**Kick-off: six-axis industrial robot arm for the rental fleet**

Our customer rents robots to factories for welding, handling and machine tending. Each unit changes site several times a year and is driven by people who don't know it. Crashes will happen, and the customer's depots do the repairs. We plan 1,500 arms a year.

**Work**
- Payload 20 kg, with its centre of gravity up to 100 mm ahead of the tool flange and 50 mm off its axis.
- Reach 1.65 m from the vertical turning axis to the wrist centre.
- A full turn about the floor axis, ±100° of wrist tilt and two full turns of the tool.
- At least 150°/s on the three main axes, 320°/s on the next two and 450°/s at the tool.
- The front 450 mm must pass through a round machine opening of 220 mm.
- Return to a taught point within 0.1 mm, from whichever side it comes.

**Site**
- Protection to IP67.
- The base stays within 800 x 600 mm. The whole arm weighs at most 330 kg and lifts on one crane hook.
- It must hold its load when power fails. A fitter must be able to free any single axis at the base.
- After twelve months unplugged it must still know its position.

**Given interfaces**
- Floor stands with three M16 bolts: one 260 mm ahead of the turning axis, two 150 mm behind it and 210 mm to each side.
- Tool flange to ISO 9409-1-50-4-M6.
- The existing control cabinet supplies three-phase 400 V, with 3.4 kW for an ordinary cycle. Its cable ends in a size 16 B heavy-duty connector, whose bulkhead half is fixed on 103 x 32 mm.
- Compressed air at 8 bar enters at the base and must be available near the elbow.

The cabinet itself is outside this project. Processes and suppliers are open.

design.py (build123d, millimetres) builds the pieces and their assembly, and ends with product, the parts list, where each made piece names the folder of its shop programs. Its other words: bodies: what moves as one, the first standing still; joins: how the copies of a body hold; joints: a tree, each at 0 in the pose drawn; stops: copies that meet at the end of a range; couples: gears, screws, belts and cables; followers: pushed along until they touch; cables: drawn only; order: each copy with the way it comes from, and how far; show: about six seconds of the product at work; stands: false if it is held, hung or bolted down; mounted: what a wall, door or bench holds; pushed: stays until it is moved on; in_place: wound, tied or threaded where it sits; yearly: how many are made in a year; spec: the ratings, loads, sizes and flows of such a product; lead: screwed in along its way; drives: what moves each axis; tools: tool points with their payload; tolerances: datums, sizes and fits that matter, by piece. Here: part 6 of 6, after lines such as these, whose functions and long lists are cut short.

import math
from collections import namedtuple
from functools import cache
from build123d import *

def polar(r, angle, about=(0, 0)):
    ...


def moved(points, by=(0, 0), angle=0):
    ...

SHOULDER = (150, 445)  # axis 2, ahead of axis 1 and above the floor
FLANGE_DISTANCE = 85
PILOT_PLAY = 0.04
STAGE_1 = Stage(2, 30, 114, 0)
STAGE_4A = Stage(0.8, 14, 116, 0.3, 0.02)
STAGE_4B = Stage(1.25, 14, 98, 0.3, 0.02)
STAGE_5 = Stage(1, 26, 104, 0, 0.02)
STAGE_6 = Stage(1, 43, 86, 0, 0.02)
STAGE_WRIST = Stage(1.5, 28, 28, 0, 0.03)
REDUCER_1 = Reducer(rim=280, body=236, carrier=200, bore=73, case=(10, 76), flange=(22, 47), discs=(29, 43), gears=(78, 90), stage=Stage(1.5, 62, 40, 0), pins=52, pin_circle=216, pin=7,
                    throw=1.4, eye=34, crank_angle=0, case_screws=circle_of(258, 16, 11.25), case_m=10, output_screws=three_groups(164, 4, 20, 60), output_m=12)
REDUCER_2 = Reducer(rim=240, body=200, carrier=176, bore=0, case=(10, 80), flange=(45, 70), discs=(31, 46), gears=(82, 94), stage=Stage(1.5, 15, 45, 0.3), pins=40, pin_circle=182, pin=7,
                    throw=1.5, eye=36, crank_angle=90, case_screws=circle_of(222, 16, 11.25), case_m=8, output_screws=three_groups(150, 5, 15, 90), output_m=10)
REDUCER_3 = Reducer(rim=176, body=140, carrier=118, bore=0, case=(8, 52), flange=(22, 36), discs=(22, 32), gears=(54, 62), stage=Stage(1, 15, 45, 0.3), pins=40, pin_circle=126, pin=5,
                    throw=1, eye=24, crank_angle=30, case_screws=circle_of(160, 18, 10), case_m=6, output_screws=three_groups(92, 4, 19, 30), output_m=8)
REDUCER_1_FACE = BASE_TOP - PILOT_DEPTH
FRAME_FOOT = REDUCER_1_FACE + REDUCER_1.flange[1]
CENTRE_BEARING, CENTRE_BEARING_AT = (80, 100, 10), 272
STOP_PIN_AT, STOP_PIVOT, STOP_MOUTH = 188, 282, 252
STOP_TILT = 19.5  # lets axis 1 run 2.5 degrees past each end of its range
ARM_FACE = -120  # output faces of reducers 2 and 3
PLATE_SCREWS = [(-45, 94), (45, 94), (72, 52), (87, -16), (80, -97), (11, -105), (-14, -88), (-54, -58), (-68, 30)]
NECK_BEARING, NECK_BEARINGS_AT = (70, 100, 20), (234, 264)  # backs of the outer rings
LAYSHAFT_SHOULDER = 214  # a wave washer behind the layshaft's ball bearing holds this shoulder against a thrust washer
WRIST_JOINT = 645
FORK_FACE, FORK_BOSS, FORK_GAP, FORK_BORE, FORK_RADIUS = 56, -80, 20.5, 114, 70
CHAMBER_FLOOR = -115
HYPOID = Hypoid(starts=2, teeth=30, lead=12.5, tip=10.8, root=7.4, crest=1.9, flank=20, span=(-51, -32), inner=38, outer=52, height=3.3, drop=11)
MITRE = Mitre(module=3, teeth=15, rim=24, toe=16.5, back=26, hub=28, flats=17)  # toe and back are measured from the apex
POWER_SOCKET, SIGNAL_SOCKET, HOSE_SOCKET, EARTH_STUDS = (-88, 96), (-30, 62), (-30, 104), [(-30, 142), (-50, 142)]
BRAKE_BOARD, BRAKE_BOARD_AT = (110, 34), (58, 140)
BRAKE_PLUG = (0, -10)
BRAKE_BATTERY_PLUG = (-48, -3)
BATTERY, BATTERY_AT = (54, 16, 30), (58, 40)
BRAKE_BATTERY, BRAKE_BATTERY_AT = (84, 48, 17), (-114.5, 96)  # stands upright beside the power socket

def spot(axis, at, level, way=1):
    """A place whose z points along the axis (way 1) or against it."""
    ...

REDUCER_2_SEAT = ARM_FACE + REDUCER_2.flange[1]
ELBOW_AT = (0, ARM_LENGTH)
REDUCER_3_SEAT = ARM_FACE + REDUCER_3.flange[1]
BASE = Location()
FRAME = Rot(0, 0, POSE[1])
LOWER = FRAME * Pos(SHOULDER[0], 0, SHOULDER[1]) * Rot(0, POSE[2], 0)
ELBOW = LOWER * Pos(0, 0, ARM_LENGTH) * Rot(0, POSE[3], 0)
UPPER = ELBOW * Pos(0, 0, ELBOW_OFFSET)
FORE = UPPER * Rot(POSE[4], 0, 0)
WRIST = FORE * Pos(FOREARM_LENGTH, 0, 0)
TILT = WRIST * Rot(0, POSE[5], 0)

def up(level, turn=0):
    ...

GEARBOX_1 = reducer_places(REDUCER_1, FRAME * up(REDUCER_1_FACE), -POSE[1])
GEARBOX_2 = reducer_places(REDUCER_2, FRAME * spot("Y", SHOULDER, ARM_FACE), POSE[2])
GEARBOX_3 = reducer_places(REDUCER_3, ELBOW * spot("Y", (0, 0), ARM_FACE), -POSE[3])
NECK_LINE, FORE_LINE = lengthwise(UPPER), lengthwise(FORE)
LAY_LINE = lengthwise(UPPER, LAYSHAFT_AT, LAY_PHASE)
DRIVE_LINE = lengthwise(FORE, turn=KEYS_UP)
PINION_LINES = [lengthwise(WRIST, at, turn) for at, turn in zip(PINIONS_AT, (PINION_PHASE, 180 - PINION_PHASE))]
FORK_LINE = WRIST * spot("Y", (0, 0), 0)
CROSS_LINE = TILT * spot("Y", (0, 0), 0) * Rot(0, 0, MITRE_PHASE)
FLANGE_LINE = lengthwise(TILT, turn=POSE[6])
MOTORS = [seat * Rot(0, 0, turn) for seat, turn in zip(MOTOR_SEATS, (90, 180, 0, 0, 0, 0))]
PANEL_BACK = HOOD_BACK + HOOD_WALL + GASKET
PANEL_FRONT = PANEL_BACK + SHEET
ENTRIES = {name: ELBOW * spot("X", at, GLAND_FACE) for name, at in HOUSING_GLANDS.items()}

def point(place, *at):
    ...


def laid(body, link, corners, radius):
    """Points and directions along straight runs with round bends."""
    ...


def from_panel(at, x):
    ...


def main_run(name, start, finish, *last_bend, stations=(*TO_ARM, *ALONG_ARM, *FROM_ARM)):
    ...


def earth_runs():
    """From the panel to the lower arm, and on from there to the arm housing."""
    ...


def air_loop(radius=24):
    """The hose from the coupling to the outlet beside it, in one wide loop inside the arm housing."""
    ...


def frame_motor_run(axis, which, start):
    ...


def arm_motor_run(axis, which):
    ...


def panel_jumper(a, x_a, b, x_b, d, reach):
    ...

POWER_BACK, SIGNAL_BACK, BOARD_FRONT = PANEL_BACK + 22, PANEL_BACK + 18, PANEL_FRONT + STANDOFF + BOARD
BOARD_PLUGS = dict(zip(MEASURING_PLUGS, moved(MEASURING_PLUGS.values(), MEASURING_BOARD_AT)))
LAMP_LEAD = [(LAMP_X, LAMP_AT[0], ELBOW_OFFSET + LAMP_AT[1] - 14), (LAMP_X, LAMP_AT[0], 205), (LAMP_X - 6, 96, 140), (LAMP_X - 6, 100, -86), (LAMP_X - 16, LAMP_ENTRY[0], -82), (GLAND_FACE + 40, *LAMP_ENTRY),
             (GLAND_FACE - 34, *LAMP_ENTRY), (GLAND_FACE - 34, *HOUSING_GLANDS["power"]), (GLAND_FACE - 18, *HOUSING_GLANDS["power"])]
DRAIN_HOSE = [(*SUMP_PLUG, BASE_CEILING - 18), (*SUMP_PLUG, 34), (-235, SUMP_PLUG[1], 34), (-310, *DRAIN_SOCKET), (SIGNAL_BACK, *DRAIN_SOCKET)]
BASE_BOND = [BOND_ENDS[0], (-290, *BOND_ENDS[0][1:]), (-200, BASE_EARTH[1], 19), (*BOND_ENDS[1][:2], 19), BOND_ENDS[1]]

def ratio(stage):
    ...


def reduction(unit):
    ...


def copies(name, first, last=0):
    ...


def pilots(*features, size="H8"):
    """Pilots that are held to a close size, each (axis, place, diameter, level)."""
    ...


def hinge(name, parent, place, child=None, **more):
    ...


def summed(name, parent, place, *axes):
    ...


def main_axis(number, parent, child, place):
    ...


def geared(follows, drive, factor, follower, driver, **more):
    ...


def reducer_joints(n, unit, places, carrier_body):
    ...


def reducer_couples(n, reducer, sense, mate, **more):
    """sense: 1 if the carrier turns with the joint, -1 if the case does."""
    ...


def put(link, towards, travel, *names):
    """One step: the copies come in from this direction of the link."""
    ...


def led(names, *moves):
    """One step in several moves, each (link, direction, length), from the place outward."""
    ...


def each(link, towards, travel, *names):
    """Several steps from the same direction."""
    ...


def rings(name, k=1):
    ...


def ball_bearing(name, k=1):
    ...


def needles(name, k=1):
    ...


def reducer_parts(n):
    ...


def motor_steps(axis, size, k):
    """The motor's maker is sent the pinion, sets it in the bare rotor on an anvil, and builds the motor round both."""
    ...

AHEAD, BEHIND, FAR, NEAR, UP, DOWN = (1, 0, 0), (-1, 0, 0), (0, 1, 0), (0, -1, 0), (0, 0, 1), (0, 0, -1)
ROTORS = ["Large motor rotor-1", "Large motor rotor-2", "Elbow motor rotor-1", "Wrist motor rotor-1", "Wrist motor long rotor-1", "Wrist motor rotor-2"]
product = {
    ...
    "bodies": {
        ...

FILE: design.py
        "rotor 1": ["Large motor rotor-1", *copies("Large motor bearing inner ring", 2), *copies("Large motor bearing balls", 2), "Motor 1 pinion-1"],
        "rotor 2": ["Large motor rotor-2", *copies("Large motor bearing inner ring", 3, 4), *copies("Large motor bearing balls", 3, 4), "Motor 2 pinion-1"],
        "rotor 3": ["Elbow motor rotor-1", *copies("Elbow motor bearing inner ring", 2), *copies("Elbow motor bearing balls", 2), "Motor 3 pinion-1"],
        "rotor 4": ["Wrist motor rotor-1", *copies("Wrist motor bearing inner ring", 2), *copies("Wrist motor bearing balls", 2), "Motor 4 pinion-1"],
        "rotor 5": ["Wrist motor long rotor-1", *copies("Wrist motor bearing inner ring", 3, 4), "Wrist motor bearing balls-4", "Motor 5 pinion-1"],
        "rotor 6": ["Wrist motor rotor-2", *copies("Wrist motor bearing inner ring", 5, 6), "Motor 6 pinion-1"],
        "rotor 5 with axis 4": ["Wrist motor bearing balls-3"],
        "rotor 6 with axis 4": ["Wrist motor bearing balls-5"],
        "rotor 6 with axis 5": ["Wrist motor bearing balls-6"],
        "layshaft": ["Layshaft-1", "Layshaft wheel-1", "Small bearing inner ring-1", "Small bearing balls-1", "Shaft needle bearing needles-3", "Layshaft key-1"],
        "drive shaft": ["Shaft bearing inner ring-1", "Shaft bearing balls-1", "Drive shaft-1", "Axis 6 wheel-1", "Thrust washer-1", "Wrist gear-1",
            *copies("Shaft circlip", 3), *copies("Small key", 3, 4)],
        "drive tube": ["Drive tube-1", "Axis 5 wheel-1", "Tube gear-1", *copies("Tube bearing inner ring", 2), *copies("Tube bearing balls", 2), *copies("Tube circlip", 2),
            *copies("Shaft needle bearing cup", 2), *copies("Shaft seal", 2), *copies("Small key", 2)],
        "drive shaft with axis 5": [*copies("Shaft needle bearing needles", 2)],
        "hypoid pinion 5": ["Pinion gear-1", "Pinion key-1", "Pinion washer-1", "Pinion screw, thread lock-1", "Hypoid pinion 5-1", "Long spacer-1", "Pinion bearing inner ring-1",
            "Pinion bearing balls-1", "Needle bearing needles-1"],
        "hypoid pinion 6": ["Pinion gear-2", "Pinion key-2", "Pinion washer-2", "Pinion screw, thread lock-2", "Hypoid pinion 6-1", "Pinion bearing inner ring-2",
            "Needle bearing needles-2"],
        "hypoid pinion 6 with axis 5": ["Pinion bearing balls-2"],
        "cross shaft": ["Hypoid wheel 6-1", "Cross shaft-1", "Hub key-1", *copies("Wheel bearing inner ring", 2), "Hub bearing inner ring-1", "Hub plate shim-1", "Hub plate-1",
            "Hub plate screw, thread lock-1"],
    },
    # The motor pinions are shrunk in; seals, dowels and knurled sleeves are drawn as fitted, without the oversize that they are sold with
    "joins": [
        *([f"Motor {axis} pinion-1", rotor, "press"] for axis, rotor in enumerate(ROTORS, 1)),
        *([f"Dowel-{k}", "Gear case-1" if k < 5 else "Forearm-1", "press"] for k in range(1, 7)),
        *([name, "Frame-1", "press"] for name in ("Centre seal-1", "Centre bearing outer ring-1")),
        *([name, "Gear case-1", "press"] for name in ("Neck seal-1", *copies("Neck bearing outer ring", 2), "Shaft needle bearing cup-3")),
        *([name, "Forearm-1", "press"] for name in (*copies("Tube seal", 2), "Tube bearing outer ring-2")),
        *([name, "Drive tube-1", "press"] for name in copies("Shaft needle bearing cup", 2)),
        *([name, "Wrist housing-1", "press"] for name in (*copies("Needle bearing cup", 2), *copies("Wheel bearing outer ring", 2), *copies("Tilt seal", 2), "Bearing cap-1")),
        *([name, "Tilt housing-1", "press"] for name in ("Flange bearing outer ring-1", "Tail bearing outer ring-1", "Flange seal-1", "End cap-1")),
        *([name, "Drive tube-1", "press"] for name in copies("Shaft seal", 2)),
        ["Cable tube-1", "Base-1", "press"],
        *([name, "Cable tube-1", "press"] for name in copies("Cable bush", 2)),
        *([name, "Connector hood-1", "press"] for name in copies("Panel sleeve", 6)),
        ["Layshaft wheel-1", "Layshaft-1", "press"],
        ["Shaft bearing inner ring-1", "Drive shaft-1", "press"],
        *([f"Pinion gear-{k}", f"Hypoid pinion {k + 4}-1", "press"] for k in (1, 2)),
        *([f"Limiter sleeve-{k}", "Motor cover-1" if k < 9 else "Connector hood-1", "press"] for k in range(1, 15)),
        *([name, "Forearm-1", "press"] for name in copies("Neck bearing inner ring", 2)),
        ["Small bearing inner ring-1", "Layshaft-1", "press"],
        *([name, "Hypoid wheel 6-1", "press"] for name in (*copies("Wheel bearing inner ring", 2), "Hub bearing inner ring-1", "Cross shaft-1")),
        *([name, "Tool flange-1", "press"] for name in ("Flange bearing inner ring-1", "Mitre gear-1", "Tail bearing inner ring-1")),
        ["Pivot bearing inner ring-1", "Tilt housing-1", "press"],
        ["Cable spout-1", "Frame-1", "press"],
        ["Spout clip-1", "Cable spout-1", "clamp"],
        *([f"Pinion bearing inner ring-{k}", f"Hypoid pinion {k + 4}-1", "press"] for k in (1, 2)),
        *([name, "Frame-1", "snap"] for name in copies("Frame cable tie", 2)),
        ["Arm cable tie-1", "Lower arm-1", "snap"],
        ["Arm cable tie-1", "Spiral wrap-1", "tie"],
        *([name, "Brake release board-1", "solder"] for name in copies("Brake button", 6)),
    ],
    # The ranges are the controller's. Axis 1 meets its stop pin 2.5 degrees beyond, and axes 2 and 3 their dampers 3 degrees beyond.
    "joints": [
        main_axis(1, "base", "frame", up(FRAME_FOOT)),
        main_axis(2, "frame", "lower arm", GEARBOX_2.case),
        main_axis(3, "lower arm", "arm housing", GEARBOX_3.case),
        main_axis(4, "arm housing", "forearm", NECK_LINE * up(NECK_BEARINGS_AT[1])),
        main_axis(5, "forearm", "tilt housing", FORK_LINE),
        main_axis(6, "tilt housing", "tool flange", FLANGE_LINE),
        *reducer_joints(1, REDUCER_1, GEARBOX_1, "base"),
        *reducer_joints(2, REDUCER_2, GEARBOX_2, "lower arm"),
        *reducer_joints(3, REDUCER_3, GEARBOX_3, "lower arm"),
        hinge("centre gear", "frame", up(CENTRE_BEARING_AT)),
        *(hinge(f"rotor {axis}", "frame" if axis < 3 else "arm housing", place) for axis, place in enumerate(MOTORS[:4], 1)),
        hinge("layshaft", "arm housing", LAY_LINE * up(LAYSHAFT_SHOULDER)),
        hinge("drive tube", "forearm", DRIVE_LINE * up(WRIST_JOINT)),
        hinge("hypoid pinion 5", "forearm", PINION_LINES[0] * up(CHAMBER_FLOOR)),
        hinge("cross shaft", "tilt housing", FORK_LINE * up(-MITRE.back)),
        *summed("hypoid pinion 6", "forearm", PINION_LINES[1] * up(CHAMBER_FLOOR), 5),
        *summed("drive shaft", "drive tube", DRIVE_LINE * up(WRIST_JOINT), 5),
        *summed("rotor 5", "arm housing", MOTORS[4], 4),
        *summed("rotor 6", "arm housing", MOTORS[5], 4, 5),
        hinge("stop pin", "frame", FRAME * spot("X", (0, STOP_PIVOT), STOP_PIN_AT), range=[-STOP_TILT, STOP_TILT], holds_by="load"),
    ],
    "stops": [{"joint": "stop pin", "at": end, "between": ["Stop pin-1", "Frame-1"]} for end in (-STOP_TILT, STOP_TILT)],
    "followers": [{"joint": "stop pin", "between": ["Stop pin-1", "Base-1"], "pushed": True}],
    # In each reducer the input gear turns the cranks, and these roll the discs in the case; the couples name one pair of that chain and give the overall ratio
    "couples": [
        *reducer_couples(1, REDUCER_1, -1, "Centre gear-1", unit=True),
        *reducer_couples(2, REDUCER_2, 1, "Reducer 2 carrier-1", unit=True),
        *reducer_couples(3, REDUCER_3, -1, "Motor 3 pinion-1"),
        geared("centre gear", "axis 1", -reduction(REDUCER_1), "Centre gear-1", "Reducer 1 carrier-1", unit=True),
        geared("rotor 1", "centre gear", -ratio(STAGE_1), "Motor 1 pinion-1", "Axis 1 wheel-1"),
        geared("rotor 2", "crank 2.1", -reduction(REDUCER_2) / REDUCER_2.pins, "Motor 2 pinion-1", "Reducer 2 crank-1"),
        geared("rotor 3", "crank 3.1", -reduction(REDUCER_3) / REDUCER_3.pins, "Motor 3 pinion-1", "Reducer 3 crank-1"),
        geared("layshaft", "axis 4", -ratio(STAGE_4B), "Layshaft-1", "Axis 4 wheel-1"),
        geared("rotor 4", "layshaft", ratio(STAGE_4A), "Motor 4 pinion-1", "Layshaft wheel-1"),
        geared("hypoid pinion 5", "axis 5", HYPOID.teeth / HYPOID.starts, "Hypoid pinion 5-1", "Hypoid wheel 5-1"),
        geared("drive tube", "hypoid pinion 5", -ratio(STAGE_WRIST), "Tube gear-1", "Pinion gear-1"),
        geared("rotor 5", "drive tube", ratio(STAGE_5), "Motor 5 pinion-1", "Axis 5 wheel-1"),
        geared("cross shaft", "axis 6", -1, "Cross shaft-1", "Mitre gear-1"),
        geared("hypoid pinion 6", "cross shaft", -HYPOID.teeth / HYPOID.starts, "Hypoid pinion 6-1", "Hypoid wheel 6-1"),
        geared("drive shaft", "hypoid pinion 6", -ratio(STAGE_WRIST), "Wrist gear-1", "Pinion gear-2"),
        geared("rotor 6", "drive shaft", ratio(STAGE_6), "Motor 6 pinion-1", "Axis 6 wheel-1"),
        geared("rotor 5 with axis 4", "axis 4", ratio(STAGE_5), "Motor 5 pinion-1", "Axis 5 wheel-1"),
        geared("rotor 6 with axis 4", "axis 4", ratio(STAGE_6), "Motor 6 pinion-1", "Axis 6 wheel-1"),
        geared("hypoid pinion 6 with axis 5", "axis 5", -HYPOID.teeth / HYPOID.starts, "Hypoid pinion 6-1", "Hypoid wheel 6-1"),
        geared("drive shaft with axis 5", "hypoid pinion 6 with axis 5", -2 * ratio(STAGE_WRIST), "Wrist gear-1", "Pinion gear-2"),  # against the tube, which turns the other way
        geared("rotor 6 with axis 5", "drive shaft with axis 5", ratio(STAGE_6) / 2, "Motor 6 pinion-1", "Axis 6 wheel-1"),
    ],
    # Motor torque x ratio x efficiency: 0.85 through a reducer or two spur stages, 0.65 through a hypoid pair.
    "drives": [
        {"joint": "axis 1", "by": ["Large motor stator-1", "Large motor rotor-1"], "rated": 1100, "peak": 2400, "speed": 175, "brake": True},
        {"joint": "axis 2", "by": ["Large motor stator-2", "Large motor rotor-2"], "rated": 1130, "peak": 2600, "speed": 175, "brake": True},
        {"joint": "axis 3", "by": ["Elbow motor stator-1", "Elbow motor rotor-1"], "rated": 430, "peak": 1000, "speed": 175, "brake": True},
        {"joint": "axis 4", "by": ["Wrist motor stator-1", "Wrist motor rotor-1"], "rated": 64, "peak": 150, "speed": 360, "brake": True},
        {"joint": "axis 5", "by": ["Wrist motor stator-2", "Wrist motor long rotor-1"], "rated": 50, "peak": 120, "speed": 360, "brake": True, "with": "axis 4"},
        {"joint": "axis 6", "by": ["Wrist motor stator-3", "Wrist motor rotor-2"], "rated": 25, "peak": 60, "speed": 500, "brake": True, "with": "axis 5"},  # its motor turns with axis 4 too
    ],
    "tools": [{"on": "Tool flange-1", "at": point(TILT, FLANGE_DISTANCE, 0, 0), "payload_kg": 20}],
    # The drives, the fuses of all rails, the contactors and the stop circuit stand in the controller's cabinet; its stop buttons cut the motor and brake rails.
    # Motor rail: three-phase 400 V from six drives, by the power socket (16 A a pole). Motors 1 and 2 take 5.5 A, 14 A at peak, by a
    #   10 mm cable each; motor 3 (2.8 A, 8 A) and motors 4 to 6 (1.1 A, 3.3 A) by the 15 mm cable, which branches into 6 mm leads behind its gland.
    # Brake rail: 24 V, 3.3 A from the cabinet's brake contactor, by the power socket and the brake release board (a diode and a button for each
    #   brake), then on two cores of each motor's cable. The thermistors run in the same cables.
    # Brake battery: 24 V, 1 A, to the six buttons alone, so that they need nothing from the cabinet; a diode on the board keeps the rail from charging it.
    # Lamp: 24 V, 40 mA from the motors-on contactor, by the 15 mm cable and a 5 mm branch of it.
    # Logic rail: 24 V, 0.2 A and the serial link, by the signal connector to the measurement board. It excites and reads resolvers 1 and 2 by a
    #   7 mm cable each, and 3 to 6 by the 12 mm cable and a 5 mm lead each. With the cabinet off it does so in pulses, on the 7.2 V battery.
    # Earth: from the power socket's housing to the panel, then by green wires to the base, the lower arm and the arm housing; the frame by the earth cores of
    #   motors 1 and 2. Each lug lies on a machined face that is masked from the paint, under a serrated washer or with a lock nut.
    # Every lead ends in a keyed plug on its motor, so the harness is made and tested on the bench.
    # Gearbox 1 drains by an 8 mm hose to the self-sealing coupling on the panel.
    # User air, 8 bar: the panel's coupling, the orange hose, the arm housing's coupling, an 8 mm hose and the self-sealing outlet.
    "cables": [
        main_run("hose", from_panel(HOSE_SOCKET, SIGNAL_BACK), "#e8561c plastic", ((216, 27, -32), (-0.45, 0.8, -0.45))),
        main_run("power", from_panel(POWER_SOCKET, POWER_BACK), "black rubber"),
        main_run("signal", from_panel(BOARD_PLUGS["arm"], BOARD_FRONT), "black rubber", ((177, -5, -50), (-0.95, 0.1, -0.25))),
        *earth_runs(),
        frame_motor_run(1, 0, from_panel(polar(30, -90, POWER_SOCKET), POWER_BACK)),
        frame_motor_run(1, 1, from_panel(BOARD_PLUGS["axis 1"], BOARD_FRONT)),
        frame_motor_run(2, 0, from_panel(polar(17, -90, POWER_SOCKET), POWER_BACK)),
        frame_motor_run(2, 1, from_panel(BOARD_PLUGS["axis 2"], BOARD_FRONT)),
        *(arm_motor_run(axis, which) for axis in (3, 4, 5, 6) for which in (0, 1)),
        {"d": 5, "finish": "black rubber", "through": laid("arm housing", ELBOW, LAMP_LEAD, 15.2)},
        air_loop(),
        {"d": 8, "finish": "black rubber", "through": laid("base", BASE, DRAIN_HOSE, 30)},
        {"d": 6, "finish": "#8fbf4a plastic", "through": laid("base", BASE, BASE_BOND, 20)},
        panel_jumper(polar(28, 90, POWER_SOCKET), POWER_BACK, moved([BRAKE_PLUG], BRAKE_BOARD_AT)[0], BOARD_FRONT, 6, -322),
        panel_jumper(SIGNAL_SOCKET, SIGNAL_BACK, BOARD_PLUGS["link"], BOARD_FRONT, 5, -330),
        panel_jumper(moved([(6.75, 12)], BRAKE_BATTERY_AT)[0], PANEL_FRONT + BRAKE_BATTERY[1], moved([BRAKE_BATTERY_PLUG], BRAKE_BOARD_AT)[0], BOARD_FRONT, 3, -308),
        *(panel_jumper(polar(20 + side, 0, BATTERY_AT), PANEL_FRONT + BATTERY[1], polar(side, 0, BOARD_PLUGS["battery"]), BOARD_FRONT, 1.5, -344 + side) for side in (-1, 1)),
    ],
    # Screws that clamp metal are set with thread lock, which also seals the panel's threads; the earth screws and those through the plastic covers are not.
    # The shim rings set the preload of all taper roller bearings and the depth of the hypoid and mitre meshes; spur gears are paired by their measured size.
    # The pinion gears are drawn on by a stud in the shaft's thread. The flange, its hexagon milled to suit the hardened mitre gear, is pressed into that against a mandrel through the open tail bore.
    # The harness is laid in before the straps, the hood and the motor cover are screwed down, and the oil is filled before each last plug
    "order": [
        {"put": ["Base-1"]},
        put(BASE, UP, 40, "Sump O-ring-1"),
        {"group": "gearbox 1", "steps": [{"put": [*reducer_parts(1), "Centre gear-1"]}, *each(FRAME, UP, 50, "Axis 1 wheel-1", copies("Axis 1 wheel screw", 6))]},
        {"group": "frame", "steps": [
            {"put": ["Frame-1"]},
            *each(FRAME, DOWN, 150, "Centre seal-1", ball_bearing("Centre bearing"), "@gearbox 1", copies("Reducer 1 case screw", 16), "Stop pin-1"),
            put(FRAME, AHEAD, 100, "Stop pin screw-1")]},
        put(BASE, UP, 100, "@frame"),
        {"group": "cable tube", "steps": [{"put": ["Cable tube-1"]}, put(BASE, DOWN, 20, "Cable bush-1"), put(BASE, UP, 20, "Cable bush-2")]},
        *each(BASE, DOWN, 320, copies("Reducer 1 output screw", 12), "@cable tube", "Drain fitting-1", "Base insert-1", "Cable strap-5", copies("Cable strap screw", 9, 10),
              "Earth lug-4", "Earth lock washer-2", "Earth screw-4", "Bottom O-ring-1", "Bottom cover-1", copies("Bottom cover screw", 12)),
        *each(FRAME, FAR, 80, "Cable spout-1", "Spout clip-1"),
        *each(FRAME, NEAR, 150, reducer_parts(2), copies("Reducer 2 case screw", 16)),
        *motor_steps(1, "Large", 1),
        *motor_steps(2, "Large", 2),

        {"group": "lower arm", "steps": [{"put": ["Lower arm-1"]}, *each(LOWER, FAR, 50, copies("Damper", 2), copies("Elbow damper", 2), copies("Limiter sleeve", 17, 20), copies("Damper screw", 4)),
                                         *each(LOWER, AHEAD, 40, "Pad-2", "Limiter sleeve-16", "Pad screw-2")]},
        *each(FRAME, NEAR, 150, "@lower arm", copies("Reducer 2 output screw", 15)),
        {"group": "arm housing", "steps": [{"put": ["Arm housing-1"]}, *each(ELBOW, NEAR, 80, reducer_parts(3), copies("Reducer 3 case screw", 18))]},
        put(ELBOW, FAR, 80, "@arm housing"),
        put(LOWER, NEAR, 100, copies("Reducer 3 output screw", 12)),
        *motor_steps(3, "Elbow", 1),
        put(ELBOW, DOWN, 20, "Oil plug-7"),
        put(ELBOW, BEHIND, 20, "Oil plug-6"),
        {"group": "forearm", "steps": [
            {"put": ["Forearm-1"]},
            put(FORE, BEHIND, 40, "Tube seal-1"),
            put(FORE, AHEAD, 40, copies("Dowel", 5, 6)),
            put(FORE, BEHIND, 40, ball_bearing("Tube bearing", 1)),
            put(FORE, AHEAD, 500, "Drive tube-1"),
            *each(FORE, AHEAD, 50, "Tube seal-2", ball_bearing("Tube bearing", 2)),
            *each(FORE, BEHIND, 30, "Shaft seal-1", needles("Shaft needle bearing", 1)),
            *each(FORE, AHEAD, 30, "Shaft seal-2", needles("Shaft needle bearing", 2))]},
        {"group": "layshaft", "steps": [
            {"put": ["Layshaft-1"]},
            put(LAY_LINE, AHEAD, 20, "Layshaft key-1"),
            *each(UPPER, BEHIND, 40, "Layshaft wheel-1", ball_bearing("Small bearing"))]},
        {"group": "upper arm", "steps": [
            {"put": ["Gear case-1"]},
            *each(UPPER, BEHIND, 100, copies("Dowel", 4), needles("Shaft needle bearing", 3), "Thrust washer-2"),
            *each(UPPER, AHEAD, 150, rings("Neck bearing", 2), "Neck seal-1", "@forearm"),
            *each(UPPER, BEHIND, 120, rings("Neck bearing", 1), "Neck shim-1", "Axis 4 wheel-1", copies("Axis 4 wheel screw", 8)),
            led(["Small key-1"], (FORE, UP, 6), (FORE, BEHIND, 80)),
            *each(UPPER, BEHIND, 100, "Axis 5 wheel-1", "Tube circlip-1"),
            put(FORE, UP, 80, "Small key-2"),
            *each(FORE, AHEAD, 50, "Tube gear-1", "Tube circlip-2"),
            put(FORE, AHEAD, 560, "Drive shaft-1"),
            *each(UPPER, BEHIND, 50, "Thrust washer-1", "Shaft circlip-1"),
            led(["Small key-3"], (FORE, UP, 6), (FORE, BEHIND, 80)),
            *each(UPPER, BEHIND, 100, "Axis 6 wheel-1", "@layshaft", ball_bearing("Shaft bearing"), "Case gasket-1", "Wave washer-1", "Motor plate-1", copies("Motor plate screw", len(PLATE_SCREWS))),
            put(FORE, AHEAD, 40, "Shaft circlip-2"),
            put(FORE, UP, 80, "Small key-4"),
            *each(FORE, AHEAD, 40, "Wrist gear-1", "Shaft circlip-3"),
            *motor_steps(4, "Wrist", 1),
            *motor_steps(5, "Wrist", 2),
            *motor_steps(6, "Wrist", 3)]},
        *each(UPPER, AHEAD, 220, "@upper arm", copies("Gear case screw", 8)),
        {"group": "cross shaft", "steps": [
            {"put": ["Hypoid wheel 6-1"]},
            put(WRIST, NEAR, 40, "Wheel bearing inner ring-2"),
            {"group": "keyed cross shaft", "steps": [{"put": ["Cross shaft-1"]}, put(CROSS_LINE, AHEAD, 20, "Hub key-1")]},
            *each(WRIST, FAR, 70, rings("Hub bearing"), "Hub bearing shim-1", "@keyed cross shaft")]},
        {"group": "tilt housing", "steps": [
            {"put": ["Tilt housing-1"]},
            *each(TILT, AHEAD, 40, "Flange shim-1", rings("Flange bearing"), "Flange seal-1"),
            *each(TILT, BEHIND, 40, "Tail shim-1", "Tail bearing outer ring-1"),
            led(["Mitre gear-1"], (TILT, AHEAD, 20.5), (TILT, NEAR, 80))]},
        *({"group": f"hypoid pinion {k + 4}", "steps": [{"put": [f"Hypoid pinion {k + 4}-1"]}, put(WRIST, BEHIND, 60, ball_bearing("Pinion bearing", k))]} for k in (1, 2)),
        {"group": "wrist cover", "steps": [{"put": ["Wrist cover-1"]}, *each(WRIST, NEAR, 30, "Shim ring-2", "Pivot bearing outer ring-1")]},
        {"group": "wrist", "steps": [
            {"put": ["Wrist housing-1"]},
            *each(WRIST, BEHIND, 100, needles("Needle bearing", 1), needles("Needle bearing", 2)),
            put(WRIST, NEAR, 30, "Wheel bearing outer ring-1"),
            *each(WRIST, FAR, 150, "Shim ring-1", "Wheel bearing outer ring-2", "@cross shaft"),
            *each(WRIST, NEAR, 40, "Wheel bearing inner ring-1", "Hub plate shim-1", "Hub plate-1", "Hub plate screw, thread lock-1"),
            *each(WRIST, FAR, 150, "Tilt seal-1", "@tilt housing", "Tilt seal-2"),
            put(TILT, AHEAD, 130, "Tool flange-1"),
            *each(TILT, BEHIND, 50, "Tail bearing inner ring-1", "End washer-1", "End screw, thread lock-1", "End cap-1"),
            put(WRIST, BEHIND, 130, "@hypoid pinion 5"),
            {**put(WRIST, BEHIND, 130, "@hypoid pinion 6"), "lead": -HYPOID.lead, "at": point(PINION_LINES[1], 0, 0, 0)},
            *each(WRIST, BEHIND, 70, "Bearing retainer-1", copies("Retainer screw", 4), "Long spacer-1"),
            *(led([f"Pinion key-{k}"], (line, AHEAD, 6), (WRIST, BEHIND, 50)) for k, line in enumerate(PINION_LINES, 1)),
            *each(WRIST, BEHIND, 50, copies("Pinion gear", 2), copies("Pinion washer", 2), copies("Pinion screw, thread lock", 2)),
            *each(WRIST, FAR, 60, "Hypoid wheel 5-1", copies("Hypoid wheel screw", 6), "Pivot bearing inner ring-1", "Wrist cover O-ring-1", "@wrist cover", copies("Wrist cover screw", 8), copies("Oil plug", 10, 11)),
            put(WRIST, NEAR, 20, "Bearing cap-1")]},
        *each(FORE, AHEAD, 60, "Wrist gasket-1", "@wrist"),
        led(copies("Wrist screw", 2), (FORE, BEHIND, 36), (FORE, UP, 50)),
        led(copies("Wrist screw", 3, 4), (FORE, BEHIND, 36), (FORE, DOWN, 50)),
        put(UPPER, DOWN, 12, "Oil plug-9"),
        put(FRAME, FAR, 40, copies("Oil plug", 5), "Oil plug-8"),
        {"group": "brake release board", "steps": [{"put": ["Brake release board-1"]}, put(BASE, BEHIND, 20, copies("Brake button", 6))]},
        {"group": "panel", "steps": [
            {"put": ["Connector panel-1"]},
            *each(BASE, BEHIND, 40, ["Power socket-1", "Signal connector-1", "Hose coupling-1", "Drain coupling-1"], copies("Panel screw", 7, 10)),
            *each(BASE, AHEAD, 40, copies("Connector nut", 2), "Drain nut-1", copies("Standoff", 8), "@brake release board", "Measurement board-1", copies("Board screw", 8), "Backup battery-1", "Battery strap-1",
                  copies("Battery strap screw", 2), "Brake battery-1", "Brake battery strap-1", copies("Battery strap screw", 3, 4), copies("Earth lug", 2), copies("Earth screw", 2)),
            put(BASE, BEHIND, 20, copies("Earth nut", 2), copies("Button nut", 6), copies("Button boot", 6))]},
        {"group": "hood", "steps": [{"put": ["Connector hood-1"]}, put(BASE, AHEAD, 10, copies("Limiter sleeve", 9, 14)),
                                    *each(BASE, AHEAD, 120, copies("Panel sleeve", 6), "Panel gasket-1", "@panel"), put(BASE, BEHIND, 40, copies("Panel screw", 6))]},
        *each(BASE, BEHIND, 130, "Hood gasket-1", "@hood", copies("Hood screw", 6)),
        *each(BASE, UP, 40, "Pad-1", "Limiter sleeve-15", "Pad screw-1"),
        *each(ELBOW, AHEAD, 40, ["Power gland-1", "Signal gland-1", "Lamp gland-1", "Hose coupling-2", "Air outlet-1", "Earth lug-3"], "Earth lock washer-1", "Earth screw-3"),
        *each(LOWER, NEAR, 90, copies("Earth lug", 5, 6), copies("Earth lock washer", 3, 4), copies("Earth screw", 5, 6)),
        *(step for k in (1, 2) for step in each(MOTORS[k - 1], AHEAD, 20, f"Large motor plug-{k}", copies("Motor plug screw", 2 * k - 1, 2 * k))),
        led(["Motor power plug-1", "Motor signal plug-1"], (ELBOW, NEAR, 10), (ELBOW, AHEAD, 25), (ELBOW, FAR, 110)),
        *(led([f"Motor power plug-{k}", f"Motor signal plug-{k}"], (ELBOW, BEHIND, 10), (ELBOW, FAR, 170)) for k in (3, 4, 2)),
        *each(FRAME, NEAR, 50, copies("Clamp plate", 3), copies("Clamp plate screw, thread lock", 6), copies("Strap insert", 3), copies("Cable strap", 3), copies("Cable strap screw", 6)),
        *each(ELBOW, AHEAD, 50, "Clamp plate-4", copies("Clamp plate screw, thread lock", 7, 8), "Strap insert-4", "Cable strap-4", copies("Cable strap screw", 7, 8), "Lamp bracket-1", copies("Lamp bracket screw", 2)),
        {"put": ["Spiral wrap-1"], "in_place": "wound"},
        {"put": [*copies("Frame cable tie", 2), "Arm cable tie-1"], "in_place": "tied"},
        put(ELBOW, UP, 30, "Lamp body-1", "Lamp bezel-1", "Lamp lens-1"),
        put(ELBOW, DOWN, 20, "Lamp nut-1"),
        {"group": "motor cover", "steps": [{"put": ["Motor cover-1"]}, put(ELBOW, NEAR, 10, copies("Limiter sleeve", 8))]},
        *each(ELBOW, FAR, 120, "Cover gasket-1", "@motor cover", copies("Cover screw", 8)),
    ],
    "show": [
        {"move": {"axis 1": -50, "axis 2": 55, "axis 3": -45, "axis 5": -10}, "seconds": 1.4},
        {"move": {"axis 2": 72, "axis 3": -38, "axis 5": -55}, "seconds": 0.7},
        {"move": {"axis 1": 0, "axis 2": 35, "axis 3": -75, "axis 4": 90, "axis 5": -130, "axis 6": 180}, "seconds": 1.3},
        {"move": {"axis 1": 60, "axis 2": 70, "axis 3": -42, "axis 4": 180, "axis 5": -131, "axis 6": 360}, "seconds": 1.3},
        {"move": {"axis 1": 0, "axis 2": 0, "axis 3": 0, "axis 4": 0, "axis 5": 0, "axis 6": 0}, "seconds": 1.6},
    ],
    "tolerances": {
        "Base": pilots(("Z", (0, 0), REDUCER_1.carrier, REDUCER_1_FACE + 2)),
        "Frame": pilots(("Z", (0, 0), REDUCER_1.body, FRAME_FOOT + 10), ("Y", SHOULDER, REDUCER_2.body, REDUCER_2_SEAT + 8)),
        "Lower arm": pilots(("Y", (0, 0), REDUCER_2.carrier, ARM_FACE + 2), ("Y", ELBOW_AT, REDUCER_3.carrier, ARM_FACE + 2)),
        "Arm housing": pilots(("Y", (0, 0), REDUCER_3.body, REDUCER_3_SEAT + 10)),
        "Wrist housing": pilots(("Y", (0, 0), FORK_BORE, FORK_FACE - 4)),
        "Wrist cover": pilots(("Y", (0, 0), FORK_BORE - PILOT_PLAY, FORK_FACE - 4), size="h8"),
        "together": [["Arm housing", "Gear case"], ["Gear case", "Motor plate"], ["Forearm", "Wrist housing"]],
    },
    "stands": False,
    "mounted": ["Base-1"],
    # Gearboxes, motors and the arm housing are sealed; base, cable tube and column are one room, shut by the hood, the bottom cover and the cable spout.
    "spec": {"grams": 272000, "volts": 400, "watts": 3400, "ip": 67, "mates": [["Tool flange-1", "PCD 50"]],
             "flows": [{"of": "air", "bar": 8, "in": [PANEL_BACK - 24, *HOSE_SOCKET], "out": point(ENTRIES["outlet"], 0, 0, 24), "bore": 5}]},
}
